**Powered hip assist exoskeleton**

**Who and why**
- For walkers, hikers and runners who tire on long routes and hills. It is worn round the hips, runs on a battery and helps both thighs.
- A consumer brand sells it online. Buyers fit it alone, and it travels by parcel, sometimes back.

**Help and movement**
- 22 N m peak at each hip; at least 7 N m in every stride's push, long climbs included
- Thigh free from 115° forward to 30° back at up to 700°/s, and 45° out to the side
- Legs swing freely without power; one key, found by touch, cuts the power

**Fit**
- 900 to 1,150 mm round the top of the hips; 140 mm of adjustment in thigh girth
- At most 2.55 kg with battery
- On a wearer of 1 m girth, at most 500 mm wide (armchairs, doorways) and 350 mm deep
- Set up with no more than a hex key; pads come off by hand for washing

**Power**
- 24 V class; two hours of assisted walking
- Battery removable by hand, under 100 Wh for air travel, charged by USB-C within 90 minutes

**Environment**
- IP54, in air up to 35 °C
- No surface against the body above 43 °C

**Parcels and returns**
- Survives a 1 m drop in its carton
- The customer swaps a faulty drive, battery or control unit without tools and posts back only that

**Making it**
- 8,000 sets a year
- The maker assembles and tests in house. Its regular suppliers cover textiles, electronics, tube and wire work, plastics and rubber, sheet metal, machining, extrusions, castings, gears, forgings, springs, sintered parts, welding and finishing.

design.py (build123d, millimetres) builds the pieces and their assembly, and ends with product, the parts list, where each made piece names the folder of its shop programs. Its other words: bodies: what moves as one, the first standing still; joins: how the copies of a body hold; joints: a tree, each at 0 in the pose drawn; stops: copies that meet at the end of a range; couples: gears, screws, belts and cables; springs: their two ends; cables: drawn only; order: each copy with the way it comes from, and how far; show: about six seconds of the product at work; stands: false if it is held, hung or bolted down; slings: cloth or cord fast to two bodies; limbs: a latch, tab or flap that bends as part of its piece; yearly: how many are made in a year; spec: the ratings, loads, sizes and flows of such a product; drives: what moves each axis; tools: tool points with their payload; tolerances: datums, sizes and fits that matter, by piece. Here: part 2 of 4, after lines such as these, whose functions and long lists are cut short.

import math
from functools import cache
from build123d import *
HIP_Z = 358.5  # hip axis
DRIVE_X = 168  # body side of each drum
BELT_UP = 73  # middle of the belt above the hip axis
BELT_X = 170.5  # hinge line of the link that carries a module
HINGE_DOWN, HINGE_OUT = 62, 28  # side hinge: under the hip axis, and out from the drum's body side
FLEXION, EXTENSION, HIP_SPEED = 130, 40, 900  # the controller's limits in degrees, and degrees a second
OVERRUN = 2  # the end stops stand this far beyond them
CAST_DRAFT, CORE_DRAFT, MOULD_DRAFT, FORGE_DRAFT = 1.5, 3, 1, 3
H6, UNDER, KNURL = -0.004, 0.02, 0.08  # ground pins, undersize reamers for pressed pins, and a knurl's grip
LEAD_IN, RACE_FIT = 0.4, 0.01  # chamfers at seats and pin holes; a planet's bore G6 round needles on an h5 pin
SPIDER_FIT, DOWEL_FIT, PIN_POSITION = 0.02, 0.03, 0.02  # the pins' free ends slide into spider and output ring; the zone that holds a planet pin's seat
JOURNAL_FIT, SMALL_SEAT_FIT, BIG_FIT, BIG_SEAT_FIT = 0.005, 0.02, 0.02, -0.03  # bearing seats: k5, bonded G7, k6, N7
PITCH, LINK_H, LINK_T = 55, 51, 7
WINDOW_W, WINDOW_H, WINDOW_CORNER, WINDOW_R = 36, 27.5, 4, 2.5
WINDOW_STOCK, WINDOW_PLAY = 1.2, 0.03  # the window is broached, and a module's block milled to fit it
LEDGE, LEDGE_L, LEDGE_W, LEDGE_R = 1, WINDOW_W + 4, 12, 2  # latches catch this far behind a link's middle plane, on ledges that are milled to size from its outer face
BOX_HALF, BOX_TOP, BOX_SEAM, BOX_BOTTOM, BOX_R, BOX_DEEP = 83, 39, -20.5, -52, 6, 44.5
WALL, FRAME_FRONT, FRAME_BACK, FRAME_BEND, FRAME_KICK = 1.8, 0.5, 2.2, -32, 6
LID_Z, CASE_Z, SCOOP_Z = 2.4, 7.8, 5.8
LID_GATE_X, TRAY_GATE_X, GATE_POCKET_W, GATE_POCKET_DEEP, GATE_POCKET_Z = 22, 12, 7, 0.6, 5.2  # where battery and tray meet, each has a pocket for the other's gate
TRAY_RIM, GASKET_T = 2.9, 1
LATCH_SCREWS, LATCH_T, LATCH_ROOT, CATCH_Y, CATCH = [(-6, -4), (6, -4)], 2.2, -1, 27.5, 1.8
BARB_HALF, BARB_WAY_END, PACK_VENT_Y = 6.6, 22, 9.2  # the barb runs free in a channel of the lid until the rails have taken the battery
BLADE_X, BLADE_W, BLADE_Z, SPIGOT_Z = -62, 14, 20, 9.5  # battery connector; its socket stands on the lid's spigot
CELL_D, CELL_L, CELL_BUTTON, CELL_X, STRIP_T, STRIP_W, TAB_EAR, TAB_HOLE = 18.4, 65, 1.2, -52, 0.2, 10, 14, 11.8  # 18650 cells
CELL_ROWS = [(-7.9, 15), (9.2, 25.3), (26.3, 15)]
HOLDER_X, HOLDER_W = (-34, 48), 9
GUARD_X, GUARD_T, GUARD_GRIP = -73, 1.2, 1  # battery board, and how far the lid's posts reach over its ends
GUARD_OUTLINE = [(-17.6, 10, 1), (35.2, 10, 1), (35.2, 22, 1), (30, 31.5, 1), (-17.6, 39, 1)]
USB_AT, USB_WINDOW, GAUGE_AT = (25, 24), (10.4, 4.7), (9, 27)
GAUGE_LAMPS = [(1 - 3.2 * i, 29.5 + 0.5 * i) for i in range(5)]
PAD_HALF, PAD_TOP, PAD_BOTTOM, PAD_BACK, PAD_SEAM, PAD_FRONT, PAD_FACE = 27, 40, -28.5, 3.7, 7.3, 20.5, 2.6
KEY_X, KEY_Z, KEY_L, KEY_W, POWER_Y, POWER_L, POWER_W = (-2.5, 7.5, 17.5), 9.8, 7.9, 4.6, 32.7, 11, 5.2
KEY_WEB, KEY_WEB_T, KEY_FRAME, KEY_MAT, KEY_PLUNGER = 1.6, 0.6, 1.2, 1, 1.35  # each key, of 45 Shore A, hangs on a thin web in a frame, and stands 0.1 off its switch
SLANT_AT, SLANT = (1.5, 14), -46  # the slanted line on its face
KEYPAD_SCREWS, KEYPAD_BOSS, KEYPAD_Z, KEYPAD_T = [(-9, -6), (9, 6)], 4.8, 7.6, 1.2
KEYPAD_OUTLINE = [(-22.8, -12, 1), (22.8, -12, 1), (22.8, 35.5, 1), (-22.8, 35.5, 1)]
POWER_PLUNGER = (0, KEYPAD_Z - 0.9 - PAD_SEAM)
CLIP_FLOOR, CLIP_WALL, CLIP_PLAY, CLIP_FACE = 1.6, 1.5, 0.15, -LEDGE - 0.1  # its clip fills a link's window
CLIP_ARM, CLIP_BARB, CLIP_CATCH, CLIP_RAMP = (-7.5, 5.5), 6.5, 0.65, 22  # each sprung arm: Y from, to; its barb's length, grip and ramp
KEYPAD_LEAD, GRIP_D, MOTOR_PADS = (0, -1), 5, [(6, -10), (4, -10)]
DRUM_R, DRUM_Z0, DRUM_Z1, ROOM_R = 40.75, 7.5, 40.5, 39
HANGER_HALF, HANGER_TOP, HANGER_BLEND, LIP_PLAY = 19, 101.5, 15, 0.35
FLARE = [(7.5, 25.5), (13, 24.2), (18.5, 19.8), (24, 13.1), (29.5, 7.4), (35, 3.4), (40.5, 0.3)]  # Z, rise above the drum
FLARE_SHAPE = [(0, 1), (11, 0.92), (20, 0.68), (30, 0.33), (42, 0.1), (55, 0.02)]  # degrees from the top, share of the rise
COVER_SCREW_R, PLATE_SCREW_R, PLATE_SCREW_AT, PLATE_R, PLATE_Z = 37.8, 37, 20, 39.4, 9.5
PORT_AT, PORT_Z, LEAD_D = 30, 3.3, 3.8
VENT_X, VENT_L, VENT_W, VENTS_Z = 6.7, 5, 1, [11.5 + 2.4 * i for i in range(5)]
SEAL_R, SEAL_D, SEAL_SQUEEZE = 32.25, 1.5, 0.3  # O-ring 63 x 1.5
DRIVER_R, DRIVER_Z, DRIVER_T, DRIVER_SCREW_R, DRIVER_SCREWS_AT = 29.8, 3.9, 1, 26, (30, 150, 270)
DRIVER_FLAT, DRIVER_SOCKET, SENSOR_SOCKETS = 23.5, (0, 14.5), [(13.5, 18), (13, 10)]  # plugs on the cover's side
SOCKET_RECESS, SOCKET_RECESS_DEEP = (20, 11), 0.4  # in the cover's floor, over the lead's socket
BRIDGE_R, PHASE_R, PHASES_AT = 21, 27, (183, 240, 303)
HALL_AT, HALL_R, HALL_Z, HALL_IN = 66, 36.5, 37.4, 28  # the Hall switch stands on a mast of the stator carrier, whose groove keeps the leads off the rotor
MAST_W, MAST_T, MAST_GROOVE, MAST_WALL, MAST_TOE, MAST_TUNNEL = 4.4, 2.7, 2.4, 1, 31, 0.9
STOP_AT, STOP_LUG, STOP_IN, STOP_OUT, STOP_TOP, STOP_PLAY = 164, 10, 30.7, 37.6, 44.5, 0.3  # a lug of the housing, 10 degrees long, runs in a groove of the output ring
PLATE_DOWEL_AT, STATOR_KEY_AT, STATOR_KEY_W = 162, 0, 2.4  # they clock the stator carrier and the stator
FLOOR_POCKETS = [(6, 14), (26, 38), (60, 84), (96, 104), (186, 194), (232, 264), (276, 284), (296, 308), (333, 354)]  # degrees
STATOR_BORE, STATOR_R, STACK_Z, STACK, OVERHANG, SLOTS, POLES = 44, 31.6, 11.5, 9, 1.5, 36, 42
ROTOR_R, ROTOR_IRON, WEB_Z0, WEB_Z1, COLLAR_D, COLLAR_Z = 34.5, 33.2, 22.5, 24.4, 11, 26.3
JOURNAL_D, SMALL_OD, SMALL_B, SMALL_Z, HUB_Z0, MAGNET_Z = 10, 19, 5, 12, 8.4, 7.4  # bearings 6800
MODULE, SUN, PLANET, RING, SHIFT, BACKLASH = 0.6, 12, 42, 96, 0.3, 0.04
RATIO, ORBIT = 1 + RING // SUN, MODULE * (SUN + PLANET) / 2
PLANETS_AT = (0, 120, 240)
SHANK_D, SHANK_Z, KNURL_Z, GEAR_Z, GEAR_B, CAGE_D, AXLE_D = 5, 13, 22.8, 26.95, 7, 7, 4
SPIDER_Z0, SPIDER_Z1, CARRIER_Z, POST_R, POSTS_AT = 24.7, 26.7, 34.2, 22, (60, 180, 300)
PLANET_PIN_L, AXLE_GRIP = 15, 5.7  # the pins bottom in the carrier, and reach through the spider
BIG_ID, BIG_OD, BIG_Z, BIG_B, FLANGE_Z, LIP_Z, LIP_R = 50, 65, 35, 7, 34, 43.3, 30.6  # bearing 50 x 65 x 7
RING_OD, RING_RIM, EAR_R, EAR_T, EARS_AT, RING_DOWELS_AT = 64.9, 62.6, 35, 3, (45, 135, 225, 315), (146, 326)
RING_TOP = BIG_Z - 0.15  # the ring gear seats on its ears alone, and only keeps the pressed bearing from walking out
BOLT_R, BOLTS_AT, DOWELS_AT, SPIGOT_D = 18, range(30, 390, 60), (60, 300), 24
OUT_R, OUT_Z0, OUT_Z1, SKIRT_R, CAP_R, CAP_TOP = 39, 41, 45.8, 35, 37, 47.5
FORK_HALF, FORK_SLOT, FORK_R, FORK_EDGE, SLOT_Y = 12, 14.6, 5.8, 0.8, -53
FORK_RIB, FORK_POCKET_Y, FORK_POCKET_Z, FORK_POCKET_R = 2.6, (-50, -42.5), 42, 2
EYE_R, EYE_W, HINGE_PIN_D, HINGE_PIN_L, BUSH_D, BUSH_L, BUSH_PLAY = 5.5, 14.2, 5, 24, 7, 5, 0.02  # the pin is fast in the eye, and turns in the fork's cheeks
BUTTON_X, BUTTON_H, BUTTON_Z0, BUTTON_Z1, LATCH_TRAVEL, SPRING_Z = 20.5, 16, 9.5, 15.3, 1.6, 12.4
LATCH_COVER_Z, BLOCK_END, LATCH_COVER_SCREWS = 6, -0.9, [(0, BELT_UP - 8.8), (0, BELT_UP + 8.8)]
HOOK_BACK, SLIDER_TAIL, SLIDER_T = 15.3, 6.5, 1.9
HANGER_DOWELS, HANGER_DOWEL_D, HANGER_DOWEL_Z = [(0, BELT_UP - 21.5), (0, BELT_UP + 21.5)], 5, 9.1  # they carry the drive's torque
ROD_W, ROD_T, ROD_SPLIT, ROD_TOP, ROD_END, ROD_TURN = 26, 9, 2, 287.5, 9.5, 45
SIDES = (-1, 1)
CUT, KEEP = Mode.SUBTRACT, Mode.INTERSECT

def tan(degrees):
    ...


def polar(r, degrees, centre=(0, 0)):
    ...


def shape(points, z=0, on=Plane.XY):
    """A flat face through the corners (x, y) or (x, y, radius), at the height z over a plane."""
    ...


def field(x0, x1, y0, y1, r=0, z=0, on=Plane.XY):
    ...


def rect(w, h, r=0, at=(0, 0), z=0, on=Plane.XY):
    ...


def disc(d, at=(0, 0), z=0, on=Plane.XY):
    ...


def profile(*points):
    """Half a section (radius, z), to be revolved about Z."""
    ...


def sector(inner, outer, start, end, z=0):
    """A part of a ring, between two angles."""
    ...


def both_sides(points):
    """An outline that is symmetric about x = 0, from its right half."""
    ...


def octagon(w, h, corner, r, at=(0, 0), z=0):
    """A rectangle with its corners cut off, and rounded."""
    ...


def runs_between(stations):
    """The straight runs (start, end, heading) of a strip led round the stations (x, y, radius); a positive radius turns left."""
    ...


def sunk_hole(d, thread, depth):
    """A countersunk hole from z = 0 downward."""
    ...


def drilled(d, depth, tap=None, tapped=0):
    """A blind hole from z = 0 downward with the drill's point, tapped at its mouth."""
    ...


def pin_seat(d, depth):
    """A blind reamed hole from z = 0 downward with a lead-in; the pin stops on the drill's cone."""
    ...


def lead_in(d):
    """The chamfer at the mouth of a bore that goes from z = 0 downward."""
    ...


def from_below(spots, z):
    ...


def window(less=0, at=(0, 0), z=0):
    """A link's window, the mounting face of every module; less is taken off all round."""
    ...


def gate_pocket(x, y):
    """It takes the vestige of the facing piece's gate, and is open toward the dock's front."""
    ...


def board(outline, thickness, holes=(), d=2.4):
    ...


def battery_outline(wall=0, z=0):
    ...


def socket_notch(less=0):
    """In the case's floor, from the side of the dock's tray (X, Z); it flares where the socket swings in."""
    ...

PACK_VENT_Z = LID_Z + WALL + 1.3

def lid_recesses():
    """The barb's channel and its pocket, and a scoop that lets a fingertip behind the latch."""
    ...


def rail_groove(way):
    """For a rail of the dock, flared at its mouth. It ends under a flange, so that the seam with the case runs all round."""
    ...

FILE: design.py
@cache
def make_battery_lid():  # it is the pack's chassis: cells, board and socket are fixed and wired on it in the open
    back, (low, seat, _), (high, *_) = LID_Z + WALL, *GUARD_OUTLINE[:2]
    with BuildPart() as lid:
        extrude(battery_outline(0, LID_Z), WALL)
        extrude(battery_outline(0, back), CASE_Z - back, taper=MOULD_DRAFT)
        add([rail_groove(way) for way in SIDES], mode=CUT)
        extrude(battery_outline(WALL + 0.2, CASE_Z), SPIGOT_Z - CASE_Z, taper=MOULD_DRAFT)  # spigot
        extrude(battery_outline(WALL + 1.5, back), 6, taper=-MOULD_DRAFT, mode=CUT)
        with BuildPart():  # a tongue fills the case's notch round the socket
            extrude(shape(socket_notch(0.1), -BOX_SEAM, Plane.XZ), 3, both=True)
            extrude(field(-BOX_HALF, 0, BOX_SEAM + 0.1, BOX_SEAM + WALL + 0.25, z=CASE_Z), BLADE_Z, taper=0.6, mode=KEEP)
            extrude(rect(BLADE_W + 2, 8, 0, (BLADE_X - 1, BOX_SEAM), SPIGOT_Z), BLADE_Z, taper=-0.6, mode=CUT)
        extrude(rect(1.4, 4, 0, (BLADE_X, BOX_SEAM + 10), back), 9, taper=0.5)  # behind the socket, against the plug's push
        extrude(rect(1.4, 36, 0, (GUARD_X - GUARD_T / 2, 9), back), seat - back, taper=0.5)  # the board stands on this rib, in two slotted posts
        for y0, y1, x1 in ((BOX_SEAM + WALL + 0.25, low + GUARD_GRIP, 2.2), (high - GUARD_GRIP, BOX_TOP - WALL - 0.25, 4)):
            extrude(field(GUARD_X - GUARD_T - 2.4, GUARD_X + x1, y0, y1, z=back), 15, taper=0.5)
        extrude(field(GUARD_X - GUARD_T - 0.05, GUARD_X + 0.05, BOX_SEAM, high + 0.05, z=seat), 10, taper=-0.5, mode=CUT)
        extrude(field(-BARB_HALF - 1.6, BARB_HALF + 1.6, BOX_SEAM + 3, BOX_TOP - 3, 0, back), PACK_VENT_Z - back)
        extrude(field(-12, 12, CATCH_Y + 4.5, BOX_TOP - 3, 0, back), PACK_VENT_Z - back)
        add(lid_recesses(), mode=CUT)
        add(gate_pocket(TRAY_GATE_X, BOX_SEAM), mode=CUT)
        extrude(disc(3, (0, PACK_VENT_Y), back), 2, mode=CUT)  # a venting cell blows its membrane out
    return lid.part


@cache
def make_gauge_key():  # Z out of the battery's side; its smoked mat seals the lamps' holes and grips the USB-C receptacle
    port, *lamps = [(GAUGE_AT[0] - y, z - GAUGE_AT[1]) for y, z in (USB_AT, *GAUGE_LAMPS)]
    with BuildPart() as key:
        extrude(shape([(-22.4, -6.4, 2), (-8, -6.4, 2), (6.7, -4.7, 2), (23, 2, 1), (23, 6.6, 1), (-6.7, 4.7, 2), (-22.4, 0.4, 2)], -1), 1)
        extrude(rect(8.7, 3, 1.4, port, -1), 1, mode=CUT)
        extrude(rect(11.1, 7.1, 1), 2.3)
        extrude([disc(1.45, at) for at in lamps], WALL)
        extrude(-disc(3, z=-1), 3.35, taper=CORE_DRAFT)
    return key.part


def make_port_flap():  # Z out of the battery's side; its collar is squeezed between the window and the USB-C receptacle
    with BuildPart() as flap:
        extrude(rect(USB_WINDOW[0] + 1.6, USB_WINDOW[1] + 1.6, 2), 0.8)
        chamfer(flap.edges().group_by(Axis.Z)[-1], 0.4)
        extrude(-rect(USB_WINDOW[0] + 0.2, USB_WINDOW[1] + 0.2, 1.3), 1.5)
        extrude(-rect(8.94, 3.26, 1.4), 1.5, mode=CUT)
    return flap.part


@cache
def make_cell_holder():
    with BuildPart() as holder:
        for at in CELL_ROWS:
            extrude(disc(CELL_D + 2.55, at), HOLDER_W / 2, both=True, taper=0.9)
        for y, z in CELL_ROWS[::2]:  # feet on the lid
            extrude(field(y - 3.5, y + 3.5, LID_Z + WALL, z - 5), HOLDER_W / 2, both=True, taper=0.9)
        for at in CELL_ROWS:
            extrude(disc(CELL_D + 0.4, at), HOLDER_W / 2, both=True, taper=-0.9, mode=CUT)  # IEC 18650: 18.6 at most
    return holder.part


CELL_PITCH = math.dist(*CELL_ROWS[:2])
CELL_LINK = [(x, y * STRIP_W / 2, 2) for x, y in ((-4, -1), (CELL_PITCH + 4, -1), (CELL_PITCH + 4, 1), (-4, 1))]
CELL_TAB = [(x, y * STRIP_W / 2, 2) for x, y in ((-4, -1), (TAB_EAR, -1), (TAB_EAR, 1), (-4, 1))]


def make_cell_link():
    return board(shape(CELL_LINK), STRIP_T, [(CELL_PITCH / 2, 0)], 2)


def make_cell_tab():  # its ear stands out beyond the can, where it is welded to the next cell's tab or takes a wire
    return board(shape(CELL_TAB), STRIP_T, [(TAB_HOLE, 0)], 2)


def make_cell():
    with BuildPart() as cell:
        revolve(profile((0, 0), (CELL_D / 2, 0, 0.5), (CELL_D / 2, CELL_L - CELL_BUTTON, 0.5), (3.3, CELL_L - CELL_BUTTON), (3.3, CELL_L), (0, CELL_L)))
    return cell.part


def make_cell_sensor():  # a film on the can
    r = CELL_D / 2
    with BuildPart() as film:
        revolve(profile((r, -4), (r + 0.5, -4), (r + 0.5, 4), (r, 4)))
        extrude(field(0, 20, -2, 2), 5, both=True, mode=KEEP)
    return film.part


def make_battery_board():  # X is down the battery's side, Z toward its left wall
    return board(shape([(-y, z, r) for y, z, r in GUARD_OUTLINE]), GUARD_T)


def blade_connector(way, front):
    """Half of the battery's connector, potted in a notch with its flange behind the wall."""
    with BuildPart() as half:
        extrude(field(-BLADE_W / 2, BLADE_W / 2, *sorted((0, way * 8)), z=front), BLADE_Z - front)
        extrude(field(-BLADE_W / 2 - 1.5, BLADE_W / 2 + 1.5, *sorted((way * 2.3, way * 3.5)), z=front), BLADE_Z - front + 1.5)
        for x in (-4, 0, 4):
            if way < 0:
                extrude(rect(0.8, 6, 0, (x, 3), 12), 6)
            else:  # a mouth, with its sprung contact inside
                extrude(rect(1.5, 6.6, 0, (x, 3), 11.6), 6.8, mode=CUT)
    return half.part


def make_battery_socket():
    return blade_connector(1, SPIGOT_Z)


def make_battery_plug():
    return blade_connector(-1, TRAY_RIM)


def keyed_nose(width, z, grip=0):
    x, y = width / 2 - 2 + grip, 2.2 + grip
    return shape([(-x, -y), (x, -y), (x, y - 1.2), (x - 1.2, y), (-x, y)], z)


def lead_socket(width):
    with BuildPart() as socket:
        extrude(rect(width, 7, 1), 11)
        extrude(-rect(width + 3, 9, 1), 0.8)
        extrude(keyed_nose(width, -1), 9, mode=CUT)
    return socket.part


def lead_plug(width):
    with BuildPart() as plug:
        extrude(keyed_nose(width, -0.8, 0.02), 8.5)
        extrude(-rect(width + 2, 8, 1.5, z=-0.8), 3.7)
    return plug.part


# Control box

KEYPAD_LAMPS = [polar(3.5 * i - 22, SLANT, SLANT_AT) for i in range(5)]  # they shine through the slanted line


def keypad_outline(wall=0, z=0):
    return field(wall - PAD_HALF, PAD_HALF - wall, PAD_BOTTOM + wall, PAD_TOP - wall, 2.6 - wall, z)


def power_notch(way):
    with BuildPart() as notch:
        extrude(rect(6, POWER_W + 0.6, 0, (PAD_HALF, POWER_Y), PAD_SEAM), way * (POWER_L / 2 + 0.15), taper=MOULD_DRAFT)
    return notch.part


def keypad_notches():
    with BuildPart() as ways:
        for x in KEY_X:
            extrude(rect(KEY_L + 0.5, 6, 0, (x, PAD_TOP), PAD_SEAM), KEY_W + 0.4, taper=MOULD_DRAFT)
        add(power_notch(1))
    return ways.part


@cache
def make_control_shell():
    deep = PAD_FRONT - PAD_SEAM
    with BuildPart() as shell:
        extrude(keypad_outline(0, PAD_SEAM), deep, taper=MOULD_DRAFT)
        chamfer(shell.edges().group_by(Axis.Z)[-1], 1.2)
        extrude(keypad_outline(WALL, PAD_SEAM), deep - PAD_FACE, taper=MOULD_DRAFT, mode=CUT)
        loft([octagon(44, 49.5, 4, 2, (0, 11.7), PAD_FRONT), octagon(37, 44, 1.8, 1, (0, 11), PAD_FRONT - 1.1)], ruled=True, mode=CUT)  # sunk panel
        extrude(-(Pos(*SLANT_AT, PAD_FRONT - 1) * Rot(0, 0, SLANT) * rect(48, 2.4, 0.9)), 0.7, taper=35, mode=CUT)
        extrude(shape([(8, -8.2), (13.5, -8.2), (16, -10.5), (10.5, -10.5)], PAD_FRONT - 1.2), 0.7)
        for at in KEYPAD_SCREWS:
            extrude(disc(KEYPAD_BOSS + 2.4, at, KEYPAD_Z + KEYPAD_T), PAD_FRONT - 2 - KEYPAD_Z - KEYPAD_T, taper=-0.5)  # holds the board down
            extrude(disc(KEYPAD_BOSS + 0.3, at, KEYPAD_Z + KEYPAD_T), PAD_FRONT - PAD_FACE - KEYPAD_Z - KEYPAD_T, taper=0.5, mode=CUT)
        extrude([disc(1.2, at, PAD_FRONT - 3) for at in KEYPAD_LAMPS], 3, mode=CUT)
        add(keypad_notches(), mode=CUT)
        for way in SIDES:  # finger pads on the sides
            loft([rect(2, 22, 0.5, (way * (PAD_HALF - 0.3), 0), PAD_SEAM), rect(2, 21.6, 0.5, (way * (PAD_HALF - 0.45), 0), PAD_SEAM + 6)], ruled=True)
    return shell.part

@cache
def make_control_back():
    link_top = LINK_H / 2 + 0.15
    with BuildPart() as back:
        extrude(-keypad_outline(0, PAD_SEAM), PAD_SEAM + 5, taper=MOULD_DRAFT)
        extrude(shape([(-link_top, PAD_BACK), (link_top, PAD_BACK), (link_top + 0.2, -6), (-40, -6), (-40, 0), (-link_top - 0.07, 0)], on=Plane.YZ), 30,
                both=True, mode=CUT)  # hood and lip grip the link
        extrude(-keypad_outline(WALL, PAD_SEAM), WALL, mode=CUT)
        extrude(-field(WALL - PAD_HALF, PAD_HALF - WALL, link_top + WALL, PAD_TOP - WALL, 0.8, PAD_BACK + WALL), PAD_BACK + 5, taper=MOULD_DRAFT, mode=CUT)
        for x, y in ((-PAD_HALF + WALL + 0.6, 8), (PAD_HALF - WALL - 0.6, 8), (0, PAD_BOTTOM + WALL + 0.6)):  # tongues that locate the shell
            extrude(rect(*((1.1, 24) if x else (30, 1.1)), 0, (x, y), PAD_BACK + WALL), 3)
        for at in KEYPAD_SCREWS:  # the bosses are blind, so that the box stays tight; they carry the board
            extrude(disc(KEYPAD_BOSS + 2, at, PAD_BACK + WALL), KEYPAD_Z - PAD_BACK - WALL, taper=MOULD_DRAFT)
            extrude(disc(KEYPAD_BOSS, at, KEYPAD_Z), 6.2, taper=0.5)
            extrude(disc(1.8, at, PAD_BACK), 8.7, taper=0.6, mode=CUT)
        for x in (-4, 15):  # ribs behind the switches
            extrude(-field(x - 0.6, x + 0.6, 29, 35, z=KEYPAD_Z), KEYPAD_Z + 3.5, taper=-0.6)
        extrude(disc(GRIP_D, KEYPAD_LEAD, PAD_BACK), WALL, mode=CUT)  # for the lead's grip
        add(power_notch(-1), mode=CUT)
    return back.part


def clip_slits():
    """Each frees an arm from the clip's floor, and at its tip from the wall."""
    (root, tip), inner = CLIP_ARM, WINDOW_W / 2 - CLIP_PLAY - CLIP_WALL
    slit = [(inner, root, 0.7), (inner, tip), (inner + 3, tip), (inner + 3, tip + 1.2), (inner - 1.6, tip + 1.2), (inner - 1.6, root, 0.7)]
    return [Rot(0, 0, a) * shape(slit, -LINK_T / 2) for a in (0, 180)]


@cache
def make_control_clip():  # its arms bend across the way it is pushed in; two fingers press them back from behind the link
    face, catch, nose, tip = WINDOW_W / 2 - CLIP_PLAY, CLIP_FACE, 0.1 - LINK_T / 2, CLIP_ARM[1]
    crest = WINDOW_W / 2 + CLIP_CATCH
    barb = [(face - 1, catch), (crest, catch), (crest, catch - 0.2), (crest - (catch - 0.2 - nose) * tan(CLIP_RAMP), nose), (face - 1, nose)]
    with BuildPart() as clip:
        extrude(window(CLIP_PLAY, z=catch), 5, both=True, taper=0.5)
        extrude(rect(50, 50, z=nose), PAD_BACK - nose, mode=KEEP)
        extrude(-window(CLIP_PLAY + CLIP_WALL, z=PAD_BACK - CLIP_FLOOR), LINK_T, taper=-0.5, mode=CUT)
        extrude(clip_slits(), 2 * LINK_T, mode=CUT)
        with PolarLocations(0, 2):
            add(extrude(shape(barb, -tip, Plane.XZ), CLIP_BARB, mode=Mode.PRIVATE))
        extrude([disc(2.5, at) for at in KEYPAD_SCREWS] + [disc(GRIP_D + 3.4, KEYPAD_LEAD)], PAD_BACK, mode=CUT)
    return clip.part


def key_mat(w, h, at=(0, 0)):
    """Round keys that cover w x h: a frame that is bonded to the wall, and a thin web that lets them move."""
    with BuildPart() as mat:
        extrude(-rect(w + 2 * (KEY_WEB + KEY_FRAME), h + 2 * (KEY_WEB + KEY_FRAME), 2, at), KEY_MAT)
        extrude(-rect(w + 2 * KEY_WEB, h + 2 * KEY_WEB, KEY_WEB, at), KEY_MAT - KEY_WEB_T, mode=CUT)
    return mat.part


@cache
def make_key_strip():  # Z up out of the control box's top
    with BuildPart() as keys:
        add(key_mat(KEY_X[-1] - KEY_X[0] + KEY_L, KEY_W, (KEY_X[1], 0)))
        for x in KEY_X:
            extrude(rect(KEY_L, KEY_W, 0.8, (x, 0), -KEY_MAT), KEY_MAT + WALL + 1.4)
            extrude(-rect(4, 1.6, 0.5, (x, 0.1), -KEY_MAT), KEY_PLUNGER)  # presses the switch
        chamfer(keys.edges().group_by(Axis.Z)[-1], 0.5)
    return keys.part


@cache
def make_power_key():  # Z out of the control box's side
    top = WALL + 1.2
    with BuildPart() as key:
        add(key_mat(POWER_W, POWER_L))
        extrude(rect(POWER_W, POWER_L, 1, z=-KEY_MAT), KEY_MAT + top)
        chamfer(key.edges().group_by(Axis.Z)[-1], 0.5)
        extrude([-rect(2.4, 0.8, 0.3, (0, 1.6 * i), top) for i in range(-2, 3)], 0.25, mode=CUT)  # grip lines
        extrude(-rect(2.4, 1.5, 0.5, POWER_PLUNGER, -KEY_MAT), KEY_PLUNGER)  # presses the switch
    return key.part


def make_lamp_window():  # a clear film inside the shell, over the lamps' holes
    return board(Pos(*KEYPAD_LAMPS[2], PAD_FRONT - PAD_FACE - 0.2) * Rot(0, 0, SLANT) * rect(19, 5, 1), 0.2)


def make_keypad_board():
    return board(shape(KEYPAD_OUTLINE), KEYPAD_T, KEYPAD_SCREWS, KEYPAD_BOSS + 0.2)


def make_lead_grip():
    r = GRIP_D / 2
    with BuildPart() as grip:
        revolve(profile((1.5, -1.5), (r + 1.5, -1.5, 0.6), (r + 1.5, 0), (r, 0), (r, WALL), (r + 0.6, WALL), (r - 0.3, WALL + 1.2), (1.5, WALL + 1.2)))
    return grip.part


def make_vibration_motor():
    return board(disc(10), 2.7)


# Hip drive

def on_circle(r, angles):
    return [polar(r, a) for a in angles]


QUARTERS = (0, 90, 180, 270)
COVER_SCREWS = on_circle(COVER_SCREW_R, QUARTERS)
PLATE_SCREWS = on_circle(PLATE_SCREW_R, [a + PLATE_SCREW_AT for a in QUARTERS])
DRIVER_SCREWS = on_circle(DRIVER_SCREW_R, DRIVER_SCREWS_AT)
EARS, RING_DOWELS = on_circle(EAR_R, EARS_AT), on_circle(EAR_R + 0.2, RING_DOWELS_AT)
AXLES, POSTS = on_circle(ORBIT, PLANETS_AT), on_circle(POST_R, POSTS_AT)
BOLTS, DOWELS = on_circle(BOLT_R, BOLTS_AT), on_circle(BOLT_R, DOWELS_AT)
INDEX_MAGNET = polar(HALL_R + 0.4, HALL_AT)
PLATE_DOWEL, PLATE_DOWEL_D, PLATE_DOWEL_SEAT, RING_DOWEL_SEAT, DOWEL_SEAT = polar(PLATE_SCREW_R + 0.3, PLATE_DOWEL_AT), 2, 4, 4, 4.5
HOUSING_TAPS = [(COVER_SCREWS, PLATE_Z, 2.05, 7.5, 2.5, 6), (PLATE_SCREWS, PLATE_Z, 1.6, 6, 2, 4.8), (LATCH_COVER_SCREWS, DRUM_Z0, 2.05, 7, 2.5, 5.5)]  # at, Z, drill, depth, thread, depth
HUB_WINDOWS, HUB_WINDOW = on_circle(20, range(0, 360, 60)), 15
PLANET_WINDOWS, PLANET_WINDOW = on_circle(7.6, [360 * i / 7 for i in range(7)]), 5.2
CAST_STOCK, CARRIER_BORE, SUN_NECK, SUN_Z0, SUN_Z1 = 0.5, 21, 5.8, 26.7, 34.2
COVER_SEAT_Z, PORT_D, PORT_DEEP = 5.3, 4.6, 11
HANGER_DOWEL_DRILL, HANGER_DOWEL_REAM = 6, 5.4
SPRING_D, SPRING_WIRE, SPRING_X, SPRING_L = 4.2, 0.5, 1.6, 14


MAST_IN, MAST_OUT, CARRIER_WEB = HALL_R - MAST_T / 2 + 0.05, HALL_R + MAST_T / 2 + 0.05, PLATE_Z - 0.5


def mast_body():
    with BuildPart() as body:
        extrude(field(MAST_IN, MAST_OUT, -MAST_W / 2, MAST_W / 2, z=CARRIER_WEB), HALL_Z - CARRIER_WEB, taper=0.5)
        extrude(field(MAST_TOE, MAST_OUT, -MAST_W / 2, MAST_W / 2, z=CARRIER_WEB), MAST_TUNNEL + 0.8, taper=0.5)
    return body.part


def make_sensor_mast():  # X outward; the leads are potted in its groove, which faces the drum's wall, and pass under the rotor's rim in its foot
    with BuildPart() as mast:
        add(mast_body())
        extrude(field(MAST_IN + MAST_WALL, MAST_OUT + 1, -MAST_GROOVE / 2, MAST_GROOVE / 2, z=CARRIER_WEB), HALL_Z - CARRIER_WEB, taper=0.5, mode=CUT)
        extrude(field(MAST_TOE - 1, MAST_OUT, -MAST_GROOVE / 2, MAST_GROOVE / 2, z=CARRIER_WEB), MAST_TUNNEL, taper=0.5, mode=CUT)
    return mast.part


def make_hall_switch():
    return board(rect(2, 3, 0, (HALL_R, 0), HALL_Z), 1)


def make_drum_sensor():  # a bead in the mast's foot, on the stator carrier's rim
    return board(disc(0.8, (0.6, CARRIER_WEB + 0.4), MAST_OUT - 3.3, Plane.YZ), 3)


def drum_r(z):
    return DRUM_R - (z - DRUM_Z0) * tan(MOULD_DRAFT)


def drum_section(z, rise, less=0):
    """The drum's circle, drawn up at the top where it flows into the hanger."""
    r, edge = drum_r(z) - less, 70
    spread = [(-a, k) for a, k in reversed(FLARE_SHAPE[1:])] + FLARE_SHAPE
    points = [(*polar(r + rise * k, 90 + a), z) for a, k in [(-edge, 0), *spread, (edge, 0)]]
    ways = [Vector(*polar(math.radians(r), 180 + a)) for a in (-edge, edge)]
    top = Edge.make_spline(points, ways, parameters=[-edge, *[a for a, _ in spread], edge], scale=False)
    return Face(Wire([top, Edge.make_three_point_arc(points[-1], (0, -r, z), points[0])]))


def hanger_body(wall=0):
    """The tapered bar with bevelled edges that hangs the drum on the belt."""
    rows = [(30, 22.5, 6), (62, 21.6, 5.5), (HANGER_TOP + 1, 18.7, 3.2)]  # Y, Z of its face, bevel
    with BuildPart() as bar:
        loft([shape(both_sides([(HANGER_HALF + 1, 0), (HANGER_HALF + 1, z - wall - 0.62 * (b + 1) - wall * 0.2), (HANGER_HALF - b - wall * 0.3, z - wall)]),
                    on=Plane.XZ.offset(-y)) for y, z, b in rows], ruled=True)
        extrude(field(wall - HANGER_HALF, HANGER_HALF - wall, 33, HANGER_TOP - wall, 2.8 - wall, DRUM_Z0), 16, taper=2 if wall else CAST_DRAFT, mode=KEEP)
    return bar.part


def hanger_notches():
    with BuildPart() as ways:
        for way in SIDES:
            extrude(rect(6, BUTTON_H + 0.9, 0, (way * (HANGER_HALF + 0.3), BELT_UP), DRUM_Z0), BUTTON_Z1 + 0.2 - DRUM_Z0, taper=2)
    return ways.part


def drum_vents():
    """Two rows of slots under the drum."""
    with BuildPart() as slots:
        extrude([rect(VENT_L, VENT_W, VENT_W / 2, (way * VENT_X, z), ROOM_R - 2.2, Plane.XZ) for way in SIDES for z in VENTS_Z], 6)
    return slots.part


def make_vent_membrane():  # keeps water out of a row of slots
    wall = [(ROOM_R - (z - DRUM_Z0) * tan(CAST_DRAFT), z) for z in (VENTS_Z[0] - 1.5, VENTS_Z[-1] + 1.5)]
    with BuildPart() as patch:
        revolve(profile(*wall, *[(r - 0.3, z) for r, z in reversed(wall)]))
        extrude(shape([(0, 0), polar(45, -4.8), polar(45, 4.8)]), 30, mode=KEEP)
    return patch.part


def stop_lug(side):
    """An insert in the die puts it where that side's hip needs it."""
    middle = STOP_AT + side * (FLEXION - EXTENSION) / 2
    with BuildSketch(Plane.XY.offset(DRUM_Z1)) as lug:
        add(sector(STOP_IN, STOP_OUT, middle - STOP_LUG / 2, middle + STOP_LUG / 2))
        fillet(lug.vertices(), 0.5)
    return lug.sketch


@cache
def housing_casting(side):
    seat, lip, (low, high) = BIG_OD / 2 - CAST_STOCK, LINK_H / 2 + LIP_PLAY + 1.25, HANGER_DOWELS
    with BuildPart(mode=Mode.PRIVATE) as hollow:  # inside the hanger and its flare
        add(hanger_body(WALL))
        loft([drum_section(z, rise - 1.5 - 0.05 * z, 2.2) for z, rise in FLARE[:4]])
        revolve(profile((0, 0), (ROOM_R + 2.1, 0), (ROOM_R + 3, 35), (0, 35)), mode=CUT)
        extrude(rect(3, 14, 0, (0, BELT_UP), DRUM_Z0 + 2.5), 14, taper=-2, mode=CUT)  # the springs' seat
        extrude([disc(5.4, at, DRUM_Z0) for at in LATCH_COVER_SCREWS], 15, taper=-2, mode=CUT)
        for way in SIDES:  # guides of the sliders
            extrude(rect(27, 1.5, 0, (0, BELT_UP + way * 6.2), DRUM_Z0), 15, taper=-1.5, mode=CUT)
            extrude([rect(3, 2.6, 0, (x * (SLIDER_TAIL + 1.5), BELT_UP + way * 4.4), DRUM_Z0 + SLIDER_T + 0.25) for x in SIDES], 13, taper=-1.5, mode=CUT)
            extrude(rect(11, 2.6, 0, (way * 15.9, BELT_UP - lip), DRUM_Z0), 28, taper=-1.5, mode=CUT)  # behind the lips
            extrude(rect(20, 70, 0, (way * 30, 30), DRUM_Z0), 28, taper=-1.5, mode=CUT)
        extrude(rect(50, 2.6, 0, (0, BELT_UP + lip), DRUM_Z0), 28, taper=-1.5, mode=CUT)
        for boss in (disc(8, low), rect(50, WALL, 0, low), field(-4, 4, high[1] - 4, HANGER_TOP + 5, 3.9)):  # the dowels' bosses, tied to the walls
            extrude(Pos(0, 0, HANGER_DOWEL_Z) * boss, 26, taper=-2, mode=CUT)
    with BuildPart(mode=Mode.PRIVATE) as room:  # for motor and gears
        extrude(disc(2 * ROOM_R, z=DRUM_Z0), FLANGE_Z - DRUM_Z0, taper=CAST_DRAFT)
        for a in (*QUARTERS, *[a + PLATE_SCREW_AT for a in QUARTERS], PLATE_DOWEL_AT):
            r = COVER_SCREW_R - 2.4
            extrude(Rot(0, 0, a) * shape([(r, -2.4, 2.2), (42, -2.9), (42, 2.9), (r, 2.4, 2.2)], DRUM_Z0), 28, taper=-CAST_DRAFT, mode=CUT)
        for a, b in FLOOR_POCKETS:
            loft([sector(BIG_OD / 2 + 2 + k, ROOM_R - 0.8 - k, a + 2 * k, b - 2 * k, z) for k, z in ((0, FLANGE_Z), (0.25, DRUM_Z1 - WALL))], ruled=True)
    with BuildPart() as housing:
        loft([drum_section(z, rise) for z, rise in FLARE])
        add(hanger_body())
        fillet(housing.edges(Select.NEW).filter_by(GeomType.BSPLINE), HANGER_BLEND)
        revolve(profile((0, DRUM_Z1), (SKIRT_R - 0.4, DRUM_Z1), (SKIRT_R - 0.5, LIP_Z), (0, LIP_Z)))  # runs inside the output ring's skirt
        extrude(stop_lug(side), STOP_TOP - DRUM_Z1, taper=1)
        add(hollow.part, mode=CUT)
        add(room.part, mode=CUT)
        revolve(profile((0, 30), (seat + 0.1, 30), (seat - 0.2, BIG_Z + BIG_B - 0.3), (LIP_R, BIG_Z + BIG_B - 0.3), (LIP_R, 45), (0, 45)), mode=CUT)
        for x, way, wide in ((0, 1, 2 * HANGER_HALF - 4), (-14.5, -1, 8), (14.5, -1, 8)):  # lips over the link's edges lead the module on
            extrude(-rect(wide, 2.5, 0.8, (x, BELT_UP + way * lip), DRUM_Z0), 6.8, taper=CAST_DRAFT)
        for at, deep in ((low, 11), (high, 7)):
            extrude(disc(HANGER_DOWEL_D - 0.8, at, HANGER_DOWEL_Z), deep, taper=2, mode=CUT)
        add(hanger_notches(), mode=CUT)
        add(drum_vents(), mode=CUT)
    return housing.part


HOUSING_PIN_SEATS = [(from_below(RING_DOWELS, FLANGE_Z), 2.5, RING_DOWEL_SEAT), (from_below([PLATE_DOWEL], PLATE_Z), PLATE_DOWEL_D, PLATE_DOWEL_SEAT)]


def drive_housing(side):
    with BuildPart() as housing:
        add(housing_casting(side))
        for d, z, floor in ((2 * PLATE_R, DRUM_Z0, PLATE_Z), (BIG_OD + BIG_SEAT_FIT, FLANGE_Z, BIG_Z + BIG_B)):  # seats of stator carrier and bearing
            extrude(disc(d, z=z), floor - z, mode=CUT)
            with Locations(*from_below([(0, 0)], z)):
                add(lead_in(d), mode=CUT)
        with Locations(*from_below(HANGER_DOWELS, HANGER_DOWEL_Z)):
            add(drilled(HANGER_DOWEL_D - 0.2, HANGER_DOWEL_DRILL, HANGER_DOWEL_D - UNDER, HANGER_DOWEL_REAM), mode=CUT)
        for spots, z, d, depth, tap, tapped in HOUSING_TAPS:
            with Locations(*from_below(spots, z)):
                add(drilled(d, depth, tap, tapped), mode=CUT)
        extrude([disc(2.5, at, FLANGE_Z) for at in EARS], LIP_Z - FLANGE_Z, mode=CUT)  # M2.5
        for places, d, depth in HOUSING_PIN_SEATS:
            with Locations(*places):
                add(pin_seat(d - UNDER, depth), mode=CUT)
    return housing.part


def make_drive_housing_left():
    return drive_housing(-1)


def make_drive_housing_right():
    return drive_housing(1)


COVER_DOWELS = [(x, y - BELT_UP) for x, y in HANGER_DOWELS]


@cache
def latch_cover_casting():  # its block fills the link's window to its full depth, and passes the drive's torque into the belt
    middle, stop, deep = (LATCH_COVER_Z + DRUM_Z0) / 2, HOOK_BACK - LATCH_TRAVEL, LATCH_COVER_Z - BLOCK_END
    with BuildPart() as cover:
        extrude(rect(2 * HANGER_HALF, LINK_H, 2.8, z=middle), DRUM_Z0 - middle, both=True, taper=CAST_DRAFT)
        loft([window(less, z=z) for less, z in ((-0.45, LATCH_COVER_Z), (-0.28, BLOCK_END + 0.8), (0.5, BLOCK_END))], ruled=True)
        extrude([disc(7.4, at, DRUM_Z0) for at in COVER_DOWELS], HANGER_DOWEL_Z - 0.1 - DRUM_Z0, taper=CAST_DRAFT)
        for way in SIDES:
            extrude(-rect(22.6, 10.4, 2, (0, way * 6.3), LATCH_COVER_Z), deep, taper=-CORE_DRAFT, mode=CUT)  # cored; the screws' heads lie here
            extrude(field(*sorted((way * stop, way * 25)), -5.3, 5.3, 0.5, middle), deep + 1, both=True, taper=-CAST_DRAFT, mode=CUT)  # for the hooks
    return cover.part


def make_latch_cover():
    with BuildPart() as cover:
        add(latch_cover_casting())
        extrude(-(window(-3, z=LATCH_COVER_Z) - window(WINDOW_PLAY, z=LATCH_COVER_Z)), LINK_T, mode=CUT)
        extrude([disc(2.8, (x, y - BELT_UP), LATCH_COVER_Z) for x, y in LATCH_COVER_SCREWS], 2, mode=CUT)
        extrude([disc(HANGER_DOWEL_D + 0.03, at, LATCH_COVER_Z) for at in COVER_DOWELS], 4, mode=CUT)
    return cover.part


@cache
def make_latch_slider():  # X out through the hanger's side
    base, catch, wall = DRUM_Z0 + 0.1, BELT_X - DRIVE_X - LEDGE - 0.2, HANGER_HALF - WALL - 0.1
    hook = [(SLIDER_TAIL, base), (HOOK_BACK, base), (HOOK_BACK, catch - 2), (17.4, catch - 2), (19.2, catch - 0.5), (19.2, catch), (17.8, catch),
            (17.8, base + SLIDER_T), (SLIDER_TAIL, base + SLIDER_T)]  # its tail runs under two lugs of the housing, so that it can't tip
    flange = [(wall - 1.5, base), (wall, base), (wall - (BUTTON_Z1 - base) * tan(2), BUTTON_Z1), (wall - 1.5, BUTTON_Z1)]
    with BuildPart() as slider:
        extrude(shape(hook, on=Plane.XZ), 5, both=True, taper=0.5)
        extrude(shape([(16, base), (18.8, base), (18.8, BUTTON_Z0), (BUTTON_X, BUTTON_Z0 + 0.3, 1), (BUTTON_X, BUTTON_Z1 - 0.3, 1), (16, BUTTON_Z1)], on=Plane.XZ),
                BUTTON_H / 2, both=True, taper=0.5)
        extrude(shape(flange, on=Plane.XZ), BUTTON_H / 2 + 1.6, both=True, taper=0.5)  # bears on the wall above and below the spring's line
        extrude(-disc(3, (0, SPRING_Z), 16.2, Plane.YZ), 2.7)  # the spring's peg
        for z in (-1.1, 0, 1.1):  # grip lines
            extrude(shape([polar(0.4, a, (BUTTON_X + 0.1, SPRING_Z + z)) for a in QUARTERS], on=Plane.XZ), BUTTON_H / 2 + 1, both=True, taper=-0.5, mode=CUT)
    return slider.part


def make_latch_spring():
    with BuildPart() as spring:
        Cylinder(SPRING_D / 2, SPRING_L, align=(Align.CENTER, Align.CENTER, Align.MIN))
        Hole(SPRING_D / 2 - SPRING_WIRE)
    return spring.part


def cover_body():
    with BuildPart() as body:
        extrude(-disc(2 * DRUM_R, z=DRUM_Z0), DRUM_Z0, taper=MOULD_DRAFT)
        chamfer(body.edges().group_by(Axis.Z)[0], 0.6)
    return body.part


def cover_notch(a, grow, z):
    return Rot(0, 0, a) * shape([(COVER_SCREW_R - 3 - grow, -3 - grow, 2.9 + grow), (43, -3.6 - grow), (43, 3.6 + grow),
                                 (COVER_SCREW_R - 3 - grow, 3 + grow, 2.9 + grow)], z)


def port_plane(side):
    """Where the lead leaves the drum, behind its top; Z points out."""
    out = Vector(*polar(1, 90 + side * PORT_AT))
    return Plane(out * DRUM_R + Vector(0, 0, PORT_Z), x_dir=(0, 0, 1), z_dir=out)


@cache
def cover_moulding():
    floor, groove = 1.5, DRUM_Z0 - SEAL_D + SEAL_SQUEEZE
    with BuildPart() as cover:
        add(cover_body())
        revolve(profile((0, floor), (SEAL_R - 2.1, floor), (SEAL_R - 1.95, DRUM_Z0), (0, DRUM_Z0)), mode=CUT)
        extrude(-rect(*SOCKET_RECESS, 2, DRIVER_SOCKET, floor), SOCKET_RECESS_DEEP, taper=45, mode=CUT)
        with BuildPart(mode=CUT):  # room round the seal's wall
            revolve(profile((SEAL_R + 2.1, floor), (ROOM_R + 0.15, floor), (ROOM_R + 0.3, DRUM_Z0), (SEAL_R + 1.95, DRUM_Z0)))
            for a in QUARTERS:
                extrude(-cover_notch(a, 1.4, DRUM_Z0), DRUM_Z0, taper=-MOULD_DRAFT, mode=CUT)
        revolve(profile((SEAL_R - 1, groove), (SEAL_R + 1, groove), (SEAL_R + 1, DRUM_Z0), (SEAL_R - 1, DRUM_Z0)), mode=CUT)
        for a in QUARTERS:
            extrude(-cover_notch(a, 0, COVER_SEAT_Z), COVER_SEAT_Z, taper=-MOULD_DRAFT, mode=CUT)
        extrude([disc(2.8, at, COVER_SEAT_Z) for at in COVER_SCREWS], 3, mode=CUT)
    return cover.part


def inner_cover(side):
    with BuildPart() as cover:
        add(cover_moulding())
        with Locations(port_plane(side).offset(0.2)):
            add(drilled(PORT_D, PORT_DEEP), mode=CUT)
    return cover.part


def make_inner_cover_left():
    return inner_cover(-1)


def make_inner_cover_right():
    return inner_cover(1)


def make_grommet():
    with BuildPart() as grommet:
        revolve(profile((LEAD_D / 2, -10.4), (PORT_D / 2, -10.4), (PORT_D / 2, 0), (PORT_D / 2 + 0.6, 0), (PORT_D / 2 + 0.6, 1.2, 0.5), (LEAD_D / 2, 1.2)))
    return grommet.part


@cache
def stator_carrier_casting():
    tube, seat, top, stock, web = STATOR_BORE / 2, SMALL_OD / 2, SMALL_Z + 2 * SMALL_B, 0.4, CARRIER_WEB
    with BuildPart() as carrier:
        revolve(profile((8.8, DRUM_Z0), (PLATE_R + stock, DRUM_Z0), (PLATE_R + stock, PLATE_Z - stock - LEAD_IN), (PLATE_R - LEAD_IN, PLATE_Z),
                        (ROTOR_R, PLATE_Z), (ROTOR_R - 1, web), (tube + 1.3, web, 0.8), (tube + 1.2, STACK_Z + stock), (tube + stock + 0.1, STACK_Z + stock),
                        (tube + stock - 0.1, STACK_Z + STACK), (tube - 1.4, STACK_Z + STACK), (tube - 1.95, web, 0.8), (seat + 2.3, web, 0.8), (seat + 1.7, top),
                        (seat - 0.25, top), (seat - 0.6, SMALL_Z + stock), (8.55, SMALL_Z + stock)))
        extrude([-disc(5, at, DRUM_Z0) for at in DRIVER_SCREWS], DRUM_Z0 - DRIVER_Z - DRIVER_T, taper=CORE_DRAFT)
        for a in QUARTERS:
            extrude(Rot(0, 0, a) * field(COVER_SCREW_R - 1.6, 43, -1.6, 1.6, 1.5, DRUM_Z0), 2, mode=CUT)
        extrude([disc(3, at, DRUM_Z0) for at in on_circle(PHASE_R, PHASES_AT)], 2, mode=CUT)
        extrude(Rot(0, 0, HALL_AT) * rect(4, 7.5, 1, (HALL_IN, 0), DRUM_Z0), 2, mode=CUT)  # the sensors' plugs pass here
        extrude(Rot(0, 0, HALL_AT) * field(MAST_TOE, MAST_OUT + 0.1, -MAST_W / 2 - 0.1, MAST_W / 2 + 0.1, z=web), 1, taper=-CORE_DRAFT, mode=CUT)  # the mast's seat
        extrude(Rot(0, 0, STATOR_KEY_AT) * rect(5, STATOR_KEY_W + 0.1, 0, (tube - 0.5, 0), STACK_Z - 0.5), STACK + 1, taper=-CAST_DRAFT, mode=CUT)
    return carrier.part


def make_stator_carrier():
    tube, seat, top = STATOR_BORE / 2 - 0.02, (SMALL_OD + SMALL_SEAT_FIT) / 2, SMALL_Z + 2 * SMALL_B
    with BuildPart() as carrier:
        add(stator_carrier_casting())
        revolve(profile((PLATE_R - 0.02, 0), (45, 0), (45, 12), (PLATE_R - 0.02, 12)), mode=CUT)
        revolve(profile((tube, STACK_Z), (25, STACK_Z), (25, top), (tube - 0.3, top), (tube - 0.3, STACK_Z + STACK), (tube, STACK_Z + STACK - 0.3)), mode=CUT)
        revolve(profile((0, SMALL_Z), (seat, SMALL_Z), (seat, top - 0.3), (seat + 0.3, top), (0, top)), mode=CUT)
        extrude([disc(2.4, at) for at in PLATE_SCREWS] + [disc(2, at) for at in DRIVER_SCREWS] + [disc(PLATE_DOWEL_D + 0.1, PLATE_DOWEL)], PLATE_Z, mode=CUT)
    return carrier.part


@cache
def make_stator():
    bore, top = STATOR_BORE / 2, STACK_Z + STACK
    with BuildPart() as stator:
        revolve(profile((bore, STACK_Z), (bore + 2, STACK_Z), (bore + 2, top), (bore, top)))
        with PolarLocations(0, SLOTS):
            with Locations(((bore + STATOR_R) / 2 + 0.5, 0, STACK_Z + STACK / 2)):
                Box(STATOR_R - bore - 1, 2, STACK)
            with Locations((STATOR_R - 0.45, 0, STACK_Z + STACK / 2)):
                Box(0.9, 4.2, STACK)
        extrude(Rot(0, 0, STATOR_KEY_AT) * rect(2, STATOR_KEY_W, 0, (bore, 0), STACK_Z), STACK)  # its key
    return stator.part


@cache
def make_winding():
    with BuildPart(mode=Mode.PRIVATE) as coil:
        extrude(rect(4, STACK + 2 * OVERHANG, 1.2, (0, STACK_Z + STACK / 2), STATOR_BORE / 2 + 2.2, Plane.YZ), STATOR_R - STATOR_BORE / 2 - 3.3)
        extrude(rect(2, STACK, 0, (0, STACK_Z + STACK / 2), 0, Plane.YZ), STATOR_R, mode=CUT)
    with BuildPart() as winding:
        with PolarLocations(0, SLOTS):
            add(coil.part)
        revolve(profile((25.5, STACK_Z - OVERHANG + 0.1), (28.5, STACK_Z - OVERHANG + 0.1), (28.5, STACK_Z - 0.8), (25.5, STACK_Z - 0.8)))  # phase rings
    return winding.part

@cache
def make_magnet_ring():
    with BuildPart() as ring:
        revolve(profile((ROTOR_IRON, STACK_Z), (ROTOR_R, STACK_Z), (ROTOR_R, WEB_Z1), (ROTOR_IRON, WEB_Z1)))
        with Locations((0, 0, STACK_Z)), PolarLocations(ROTOR_IRON - 0.45, POLES):
            Box(1.3, 4, WEB_Z0 - STACK_Z, align=(Align.CENTER, Align.CENTER, Align.MIN))
    return ring.part


def make_rotor_hub():
    r, shoulder, rim = (JOURNAL_D + JOURNAL_FIT) / 2, SMALL_Z + 2 * SMALL_B, ROTOR_IRON - 0.02
    with BuildPart() as hub:
        revolve(profile((3.02, HUB_Z0), (r - 0.4, HUB_Z0), (r, HUB_Z0 + 0.4), (r, SMALL_Z - 1.1), (4.8, SMALL_Z - 1.1), (4.8, SMALL_Z), (r, SMALL_Z), (r, shoulder),
                        (6.3, shoulder), (6.3, WEB_Z0),
                        (rim - 0.3, WEB_Z0), (rim, WEB_Z0 + 0.3), (rim, WEB_Z1), (COLLAR_D / 2, WEB_Z1), (COLLAR_D / 2, COLLAR_Z), (SHANK_D / 2, COLLAR_Z),
                        (SHANK_D / 2, MAGNET_Z + 2.5), (3.02, MAGNET_Z + 2.5)))
        extrude([disc(HUB_WINDOW, at, WEB_Z0) for at in HUB_WINDOWS], 3, mode=CUT)
    return hub.part


def gear_outline(teeth, shift, tip, root, thinner, z):
    """Involute teeth of 20 degrees, one on +X; tip and root in modules from the shifted pitch circle."""
    pitch, angle = MODULE * teeth / 2, math.radians(20)
    base, r1, r0 = pitch * math.cos(angle), pitch + MODULE * (tip + shift), pitch + MODULE * (shift - root)
    half = (MODULE * (math.pi / 2 + 2 * shift * math.tan(angle)) - thinner) / (2 * pitch) + math.tan(angle) - angle

    def flank(r, at, way):
        a = math.acos(min(base / r, 1))
        return (*polar(r, at + way * math.degrees(half - math.tan(a) + a)), z)

    low, edges = max(base, r0), []
    for i in range(teeth):
        at, following = 360 * i / teeth, 360 * (i + 1) / teeth
        for way in SIDES:
            edges.append(Edge.make_three_point_arc(*[flank(r, at, way) for r in (low, 0.58 * low + 0.42 * r1, r1)]))
            if low > r0:
                edges.append(Edge.make_line(flank(r0, at, way), flank(low, at, way)))
        edges += [Edge.make_line(flank(r1, at, -1), flank(r1, at, 1)), Edge.make_line(flank(r0, at, 1), flank(r0, following, -1))]
    face = Face(Wire.combine(edges)[0])
    return face if face.normal_at().Z > 0 else -face


@cache
def make_sun_gear():  # a ground pilot slides in the hub's journal, and a straight knurl in web and collar carries the torque
    r, knurl = (SHANK_D + H6) / 2, (SHANK_D + KNURL) / 2
    with BuildPart() as sun:
        extrude(gear_outline(SUN, SHIFT, 1, 1.25, BACKLASH, SUN_Z0), SUN_Z1 - SUN_Z0)
        revolve(profile((0, SHANK_Z), (r - 0.3, SHANK_Z), (r, SHANK_Z + 0.6), (r, KNURL_Z), (knurl, KNURL_Z), (knurl, COLLAR_Z), (SUN_NECK / 2, COLLAR_Z),
                        (SUN_NECK / 2, SUN_Z0), (0, SUN_Z0)))
    return sun.part


@cache
def make_planet_gear():
    with BuildPart() as planet:
        extrude(gear_outline(PLANET, -SHIFT, 1, 1.25, BACKLASH, 0), GEAR_B)
        Hole((CAGE_D + RACE_FIT) / 2)
        extrude([disc(PLANET_WINDOW, at) for at in PLANET_WINDOWS], GEAR_B, mode=CUT)
    return planet.part


def make_needle_cage():
    orbit, needle = (CAGE_D + RACE_FIT + AXLE_D) / 4, (CAGE_D - AXLE_D) / 4
    with BuildPart() as cage:
        revolve(profile((orbit - 0.5, 0), (orbit + 0.5, 0), (orbit + 0.5, GEAR_B), (orbit - 0.5, GEAR_B)))
        with Locations((0, 0, GEAR_B / 2)), PolarLocations(orbit, 8):
            Cylinder(needle, GEAR_B - 2)
    return cage.part


def ring_teeth(z):
    return Rot(0, 0, 180 / RING) * gear_outline(RING, -SHIFT, 1.25, 1, -BACKLASH, z)


def ring_ears(z):
    with BuildSketch(Plane.XY.offset(z)) as ears:
        for a in EARS_AT:
            wide = 18 if a + 11 in RING_DOWELS_AT else 6.5
            add(shape([polar(30, a - 8), (*polar(39, a - 6), 0), (*polar(40, a + wide / 2), 0), polar(39, a + wide - 0.5), polar(30, a + wide + 1.5)]))
        Circle(EAR_R + 3, mode=KEEP)
    return ears.sketch


@cache
def make_ring_gear():
    with BuildPart() as ring:
        extrude(disc(RING_RIM, z=SPIDER_Z1), RING_TOP - SPIDER_Z1)
        extrude(disc(RING_OD, z=FLANGE_Z - EAR_T), RING_TOP - FLANGE_Z + EAR_T)
        extrude(ring_ears(FLANGE_Z - EAR_T), EAR_T)
        extrude(ring_teeth(SPIDER_Z1), RING_TOP - SPIDER_Z1, mode=CUT)
        extrude([disc(2.8, at, SPIDER_Z1) for at in EARS] + [disc(2.56, at, SPIDER_Z1) for at in RING_DOWELS], RING_TOP - SPIDER_Z1, mode=CUT)
    return ring.part


def make_planet_carrier():
    r, top, spigot = (BIG_ID + BIG_FIT) / 2, BIG_Z + BIG_B, SPIGOT_D / 2 - 0.02
    with BuildPart() as carrier:
        revolve(profile((CARRIER_BORE / 2, CARRIER_Z), (r + 2, CARRIER_Z), (r + 2, BIG_Z), (r, BIG_Z), (r, top - 0.4), (r - 0.4, top), (spigot, top), (spigot, top + 1.7),
                        (spigot - 0.3, top + 2), (CARRIER_BORE / 2, top + 2)))
        for spots, d in ((POSTS, 2.5), (BOLTS, 3)):  # M2.5, M3
            extrude([disc(d, at, CARRIER_Z) for at in spots], top - CARRIER_Z, mode=CUT)
        with Locations(*from_below(AXLES, CARRIER_Z)):
            add(pin_seat(AXLE_D - UNDER, AXLE_GRIP), mode=CUT)
        with Locations(*[(x, y, top) for x, y in DOWELS]):
            add(pin_seat(3 - UNDER, DOWEL_SEAT), mode=CUT)
    return carrier.part


@cache
def spider_casting():
    corners = [(*polar(r, a + turn), 3) for a in POSTS_AT for r, turn in ((26.8, -10), (26.8, 10), (22.5, 48), (22.5, 72))]
    with BuildPart() as spider:
        extrude(shape(corners, SPIDER_Z0), SPIDER_Z1 - SPIDER_Z0)
        Hole(6)
        extrude([disc(7, at, SPIDER_Z1) for at in POSTS], CARRIER_Z - SPIDER_Z1, taper=2)
    return spider.part


def make_carrier_spider():
    with BuildPart() as spider:
        add(spider_casting())
        with Locations(*[(x, y, SPIDER_Z1) for x, y in AXLES]):
            add(pin_seat(AXLE_D + SPIDER_FIT, SPIDER_Z1 - SPIDER_Z0 + 1), mode=CUT)
        with Locations(*from_below(POSTS, SPIDER_Z0)):
            add(sunk_hole(2.8, 2.5, 10), mode=CUT)
    return spider.part


def bearing_ring(inner, outer, width):
    with BuildPart() as ring:
        revolve(profile((inner / 2, 0, 0.25), (outer / 2, 0, 0.25), (outer / 2, width, 0.25), (inner / 2, width, 0.25)))
    return ring.part


def make_output_bearing_inner():
    return bearing_ring(BIG_ID, 55.2, BIG_B)


@cache
def make_output_bearing_outer():  # with its balls and seals
    with BuildPart() as ring:
        add(bearing_ring(59.8, BIG_OD, BIG_B))
        revolve(profile((27.65, 0.5), (30, 0.5), (30, BIG_B - 0.5), (27.65, BIG_B - 0.5)))
    return ring.part


def make_circlip():
    groove, lug, across = 4.8, 3.3, 2.7
    with BuildPart() as clip:
        with BuildSketch():
            with Locations((0, 0.35)):
                Circle(groove + 1.45)
            with Locations((-across, -6), (across, -6)):
                Rectangle(3, 6)
            Circle(groove + lug, mode=KEEP)
            Circle(groove, mode=CUT)
            Rectangle(2.4, 12, align=(Align.CENTER, Align.MAX), mode=CUT)
            with Locations((-across, -6), (across, -6)):
                Circle(0.75, mode=CUT)
        extrude(amount=1)
    return clip.part


def make_driver_board():
    with BuildPart() as bare:
        add(board(disc(2 * DRIVER_R), DRIVER_T, DRIVER_SCREWS))
        extrude(field(-40, 40, DRIVER_FLAT, 40), DRIVER_T, mode=CUT)  # room for the leads
    return bare.part


def make_thermal_pad():  # from a half bridge to the stator carrier
    return board(rect(6, 12, at=(BRIDGE_R, 0), z=DRUM_Z0 - 2), 2)


def fork_section(grow=0):
    """The output ring from the side (Y, Z): flat, then cranked inward to the hinge."""
    eye = (-HINGE_DOWN, HINGE_OUT)
    line = runs_between([(-52.5, OUT_Z1, 0), (*eye, FORK_R), (-45.5, OUT_Z0, 0)])
    corners = [(50, OUT_Z1 + grow), (-52.5, OUT_Z1 + grow, 14), line[0][1], line[1][0], (-45.5, OUT_Z0, 9), (50, OUT_Z0)]
    with BuildSketch(Plane.YZ) as side:
        add(shape(corners))
        add(disc(2 * FORK_R, eye))
    return side.sketch


def fork_pockets():
    """Two pockets, with a rib between them, in the fork's inner face."""
    with BuildPart() as pockets:
        for way in SIDES:
            extrude(-field(*sorted((way * FORK_RIB / 2, way * (FORK_HALF - 3))), *FORK_POCKET_Y, FORK_POCKET_R + 0.3, FORK_POCKET_Z), 8, taper=-5)
        fillet(pockets.edges().group_by(Axis.Z)[-1], FORK_POCKET_R)
    return pockets.part


@cache
def output_forging():
    low = HINGE_OUT - FORK_R - 1
    with BuildSketch() as outline:
        Circle(OUT_R + 0.25)
        add(field(-FORK_HALF - 0.1, FORK_HALF + 0.1, -75, 0))
        fillet(outline.vertices().group_by(Axis.Y)[1], 9)
    with BuildPart() as ring:
        extrude(outline.sketch.moved(Pos(0, 0, OUT_Z0)), OUT_Z1 - OUT_Z0 + 1, taper=5)
        extrude(-outline.sketch.face().moved(Pos(0, 0, OUT_Z0)), OUT_Z0 - low, taper=-CAST_DRAFT)
        extrude(fork_section(), 50, both=True, mode=KEEP)
        fillet(ring.edges().sort_by(SortBy.LENGTH)[-2:], FORK_EDGE)  # the round runs on along the fork's flanks
        add(fork_pockets(), mode=CUT)
        revolve(profile((0, OUT_Z0), (SKIRT_R - 1, OUT_Z0), (SKIRT_R - 1.2, OUT_Z0 + 0.4), (0, OUT_Z0 + 0.4)), mode=CUT)
    return ring.part


FORK_FACES = [Plane((way * (FORK_HALF + 0.1 - (OUT_Z0 - HINGE_OUT) * tan(-CAST_DRAFT)), -HINGE_DOWN, HINGE_OUT), z_dir=(way, 0, 0)) for way in SIDES]
STOP_ENDS = [STOP_AT + way * ((FLEXION + EXTENSION + STOP_LUG) / 2 + OVERRUN) for way in SIDES]
STOP_GROOVE_IN, STOP_GROOVE_OUT, STOP_CORNER = STOP_IN - 2 * STOP_PLAY, STOP_OUT + STOP_PLAY, 0.75


def stop_groove():
    """The lug's end strikes flat on each of its ends."""
    with BuildSketch(Plane.XY.offset(OUT_Z0)) as groove:
        add(sector(STOP_GROOVE_IN, STOP_GROOVE_OUT, *STOP_ENDS))
        fillet(groove.vertices(), STOP_CORNER)
    return groove.sketch


def make_output_ring():
    face, clamp = BIG_Z + BIG_B, BIG_ID / 2 + 2.3
    with BuildPart() as ring:
        add(output_forging())
        revolve(profile((0, OUT_Z0), (SKIRT_R, OUT_Z0), (SKIRT_R, LIP_Z + 0.3), (clamp, LIP_Z + 0.3), (clamp, face), (0, face)), mode=CUT)
        Hole(SPIGOT_D / 2)
        extrude(field(-FORK_SLOT / 2, FORK_SLOT / 2, -80, SLOT_Y, 3.2, 15), 35, mode=CUT)
        extrude(disc(BUSH_D, (-HINGE_DOWN, HINGE_OUT), on=Plane.YZ), 20, both=True, mode=CUT)  # H7
        with Locations(*FORK_FACES):
            add(lead_in(BUSH_D), mode=CUT)
        extrude(stop_groove(), STOP_TOP + STOP_PLAY - OUT_Z0, mode=CUT)
        with Locations(*[(x, y, OUT_Z1) for x, y in BOLTS]):
            add(sunk_hole(3.3, 3, 5), mode=CUT)
        extrude([disc(3 + DOWEL_FIT, at, OUT_Z0) for at in DOWELS], 6, mode=CUT)
        extrude(disc(2.05, INDEX_MAGNET, OUT_Z0), 2, mode=CUT)  # index magnet
    return ring.part


@cache
def make_outer_cap():
    rim = OUT_Z1 + 0.95
    with BuildPart() as cap:
        with BuildSketch(Plane.XZ):
            with BuildLine():
                Polyline((0, CAP_TOP), (0, OUT_Z1), (45, OUT_Z1), (45, rim - 0.1))
                TangentArc((0, CAP_TOP), (45, rim - 0.1), tangent=(1, 0))
            make_face()
        revolve()
        with BuildSketch(Plane.XY.offset(OUT_Z1)) as outline:
            Circle(CAP_R)
            add(shape(both_sides([(8.5, -41.5, 3), (10.5, -30)])))
            fillet(outline.vertices().filter_by(lambda v: abs(math.hypot(v.X, v.Y) - CAP_R) < 0.01 and v.Y < -20), 4)
        extrude(amount=3, mode=KEEP)
        revolve(profile((SPIGOT_D / 2 - 1.2, OUT_Z1), (SPIGOT_D / 2 - 1.1, OUT_Z1 - 1.5), (SPIGOT_D / 2 - 0.3, OUT_Z1 - 1.5), (SPIGOT_D / 2 - 0.1, OUT_Z1)))  # centres it
    return cap.part


# Rod: origin on the side hinge, turned so that its moulds open along X

ROD_PLACE = Pos(DRIVE_X + HINGE_OUT, 0, HIP_Z - HINGE_DOWN) * Rot(0, 0, ROD_TURN)
EYE_IN_ROD = Rot(0, 0, -ROD_TURN)
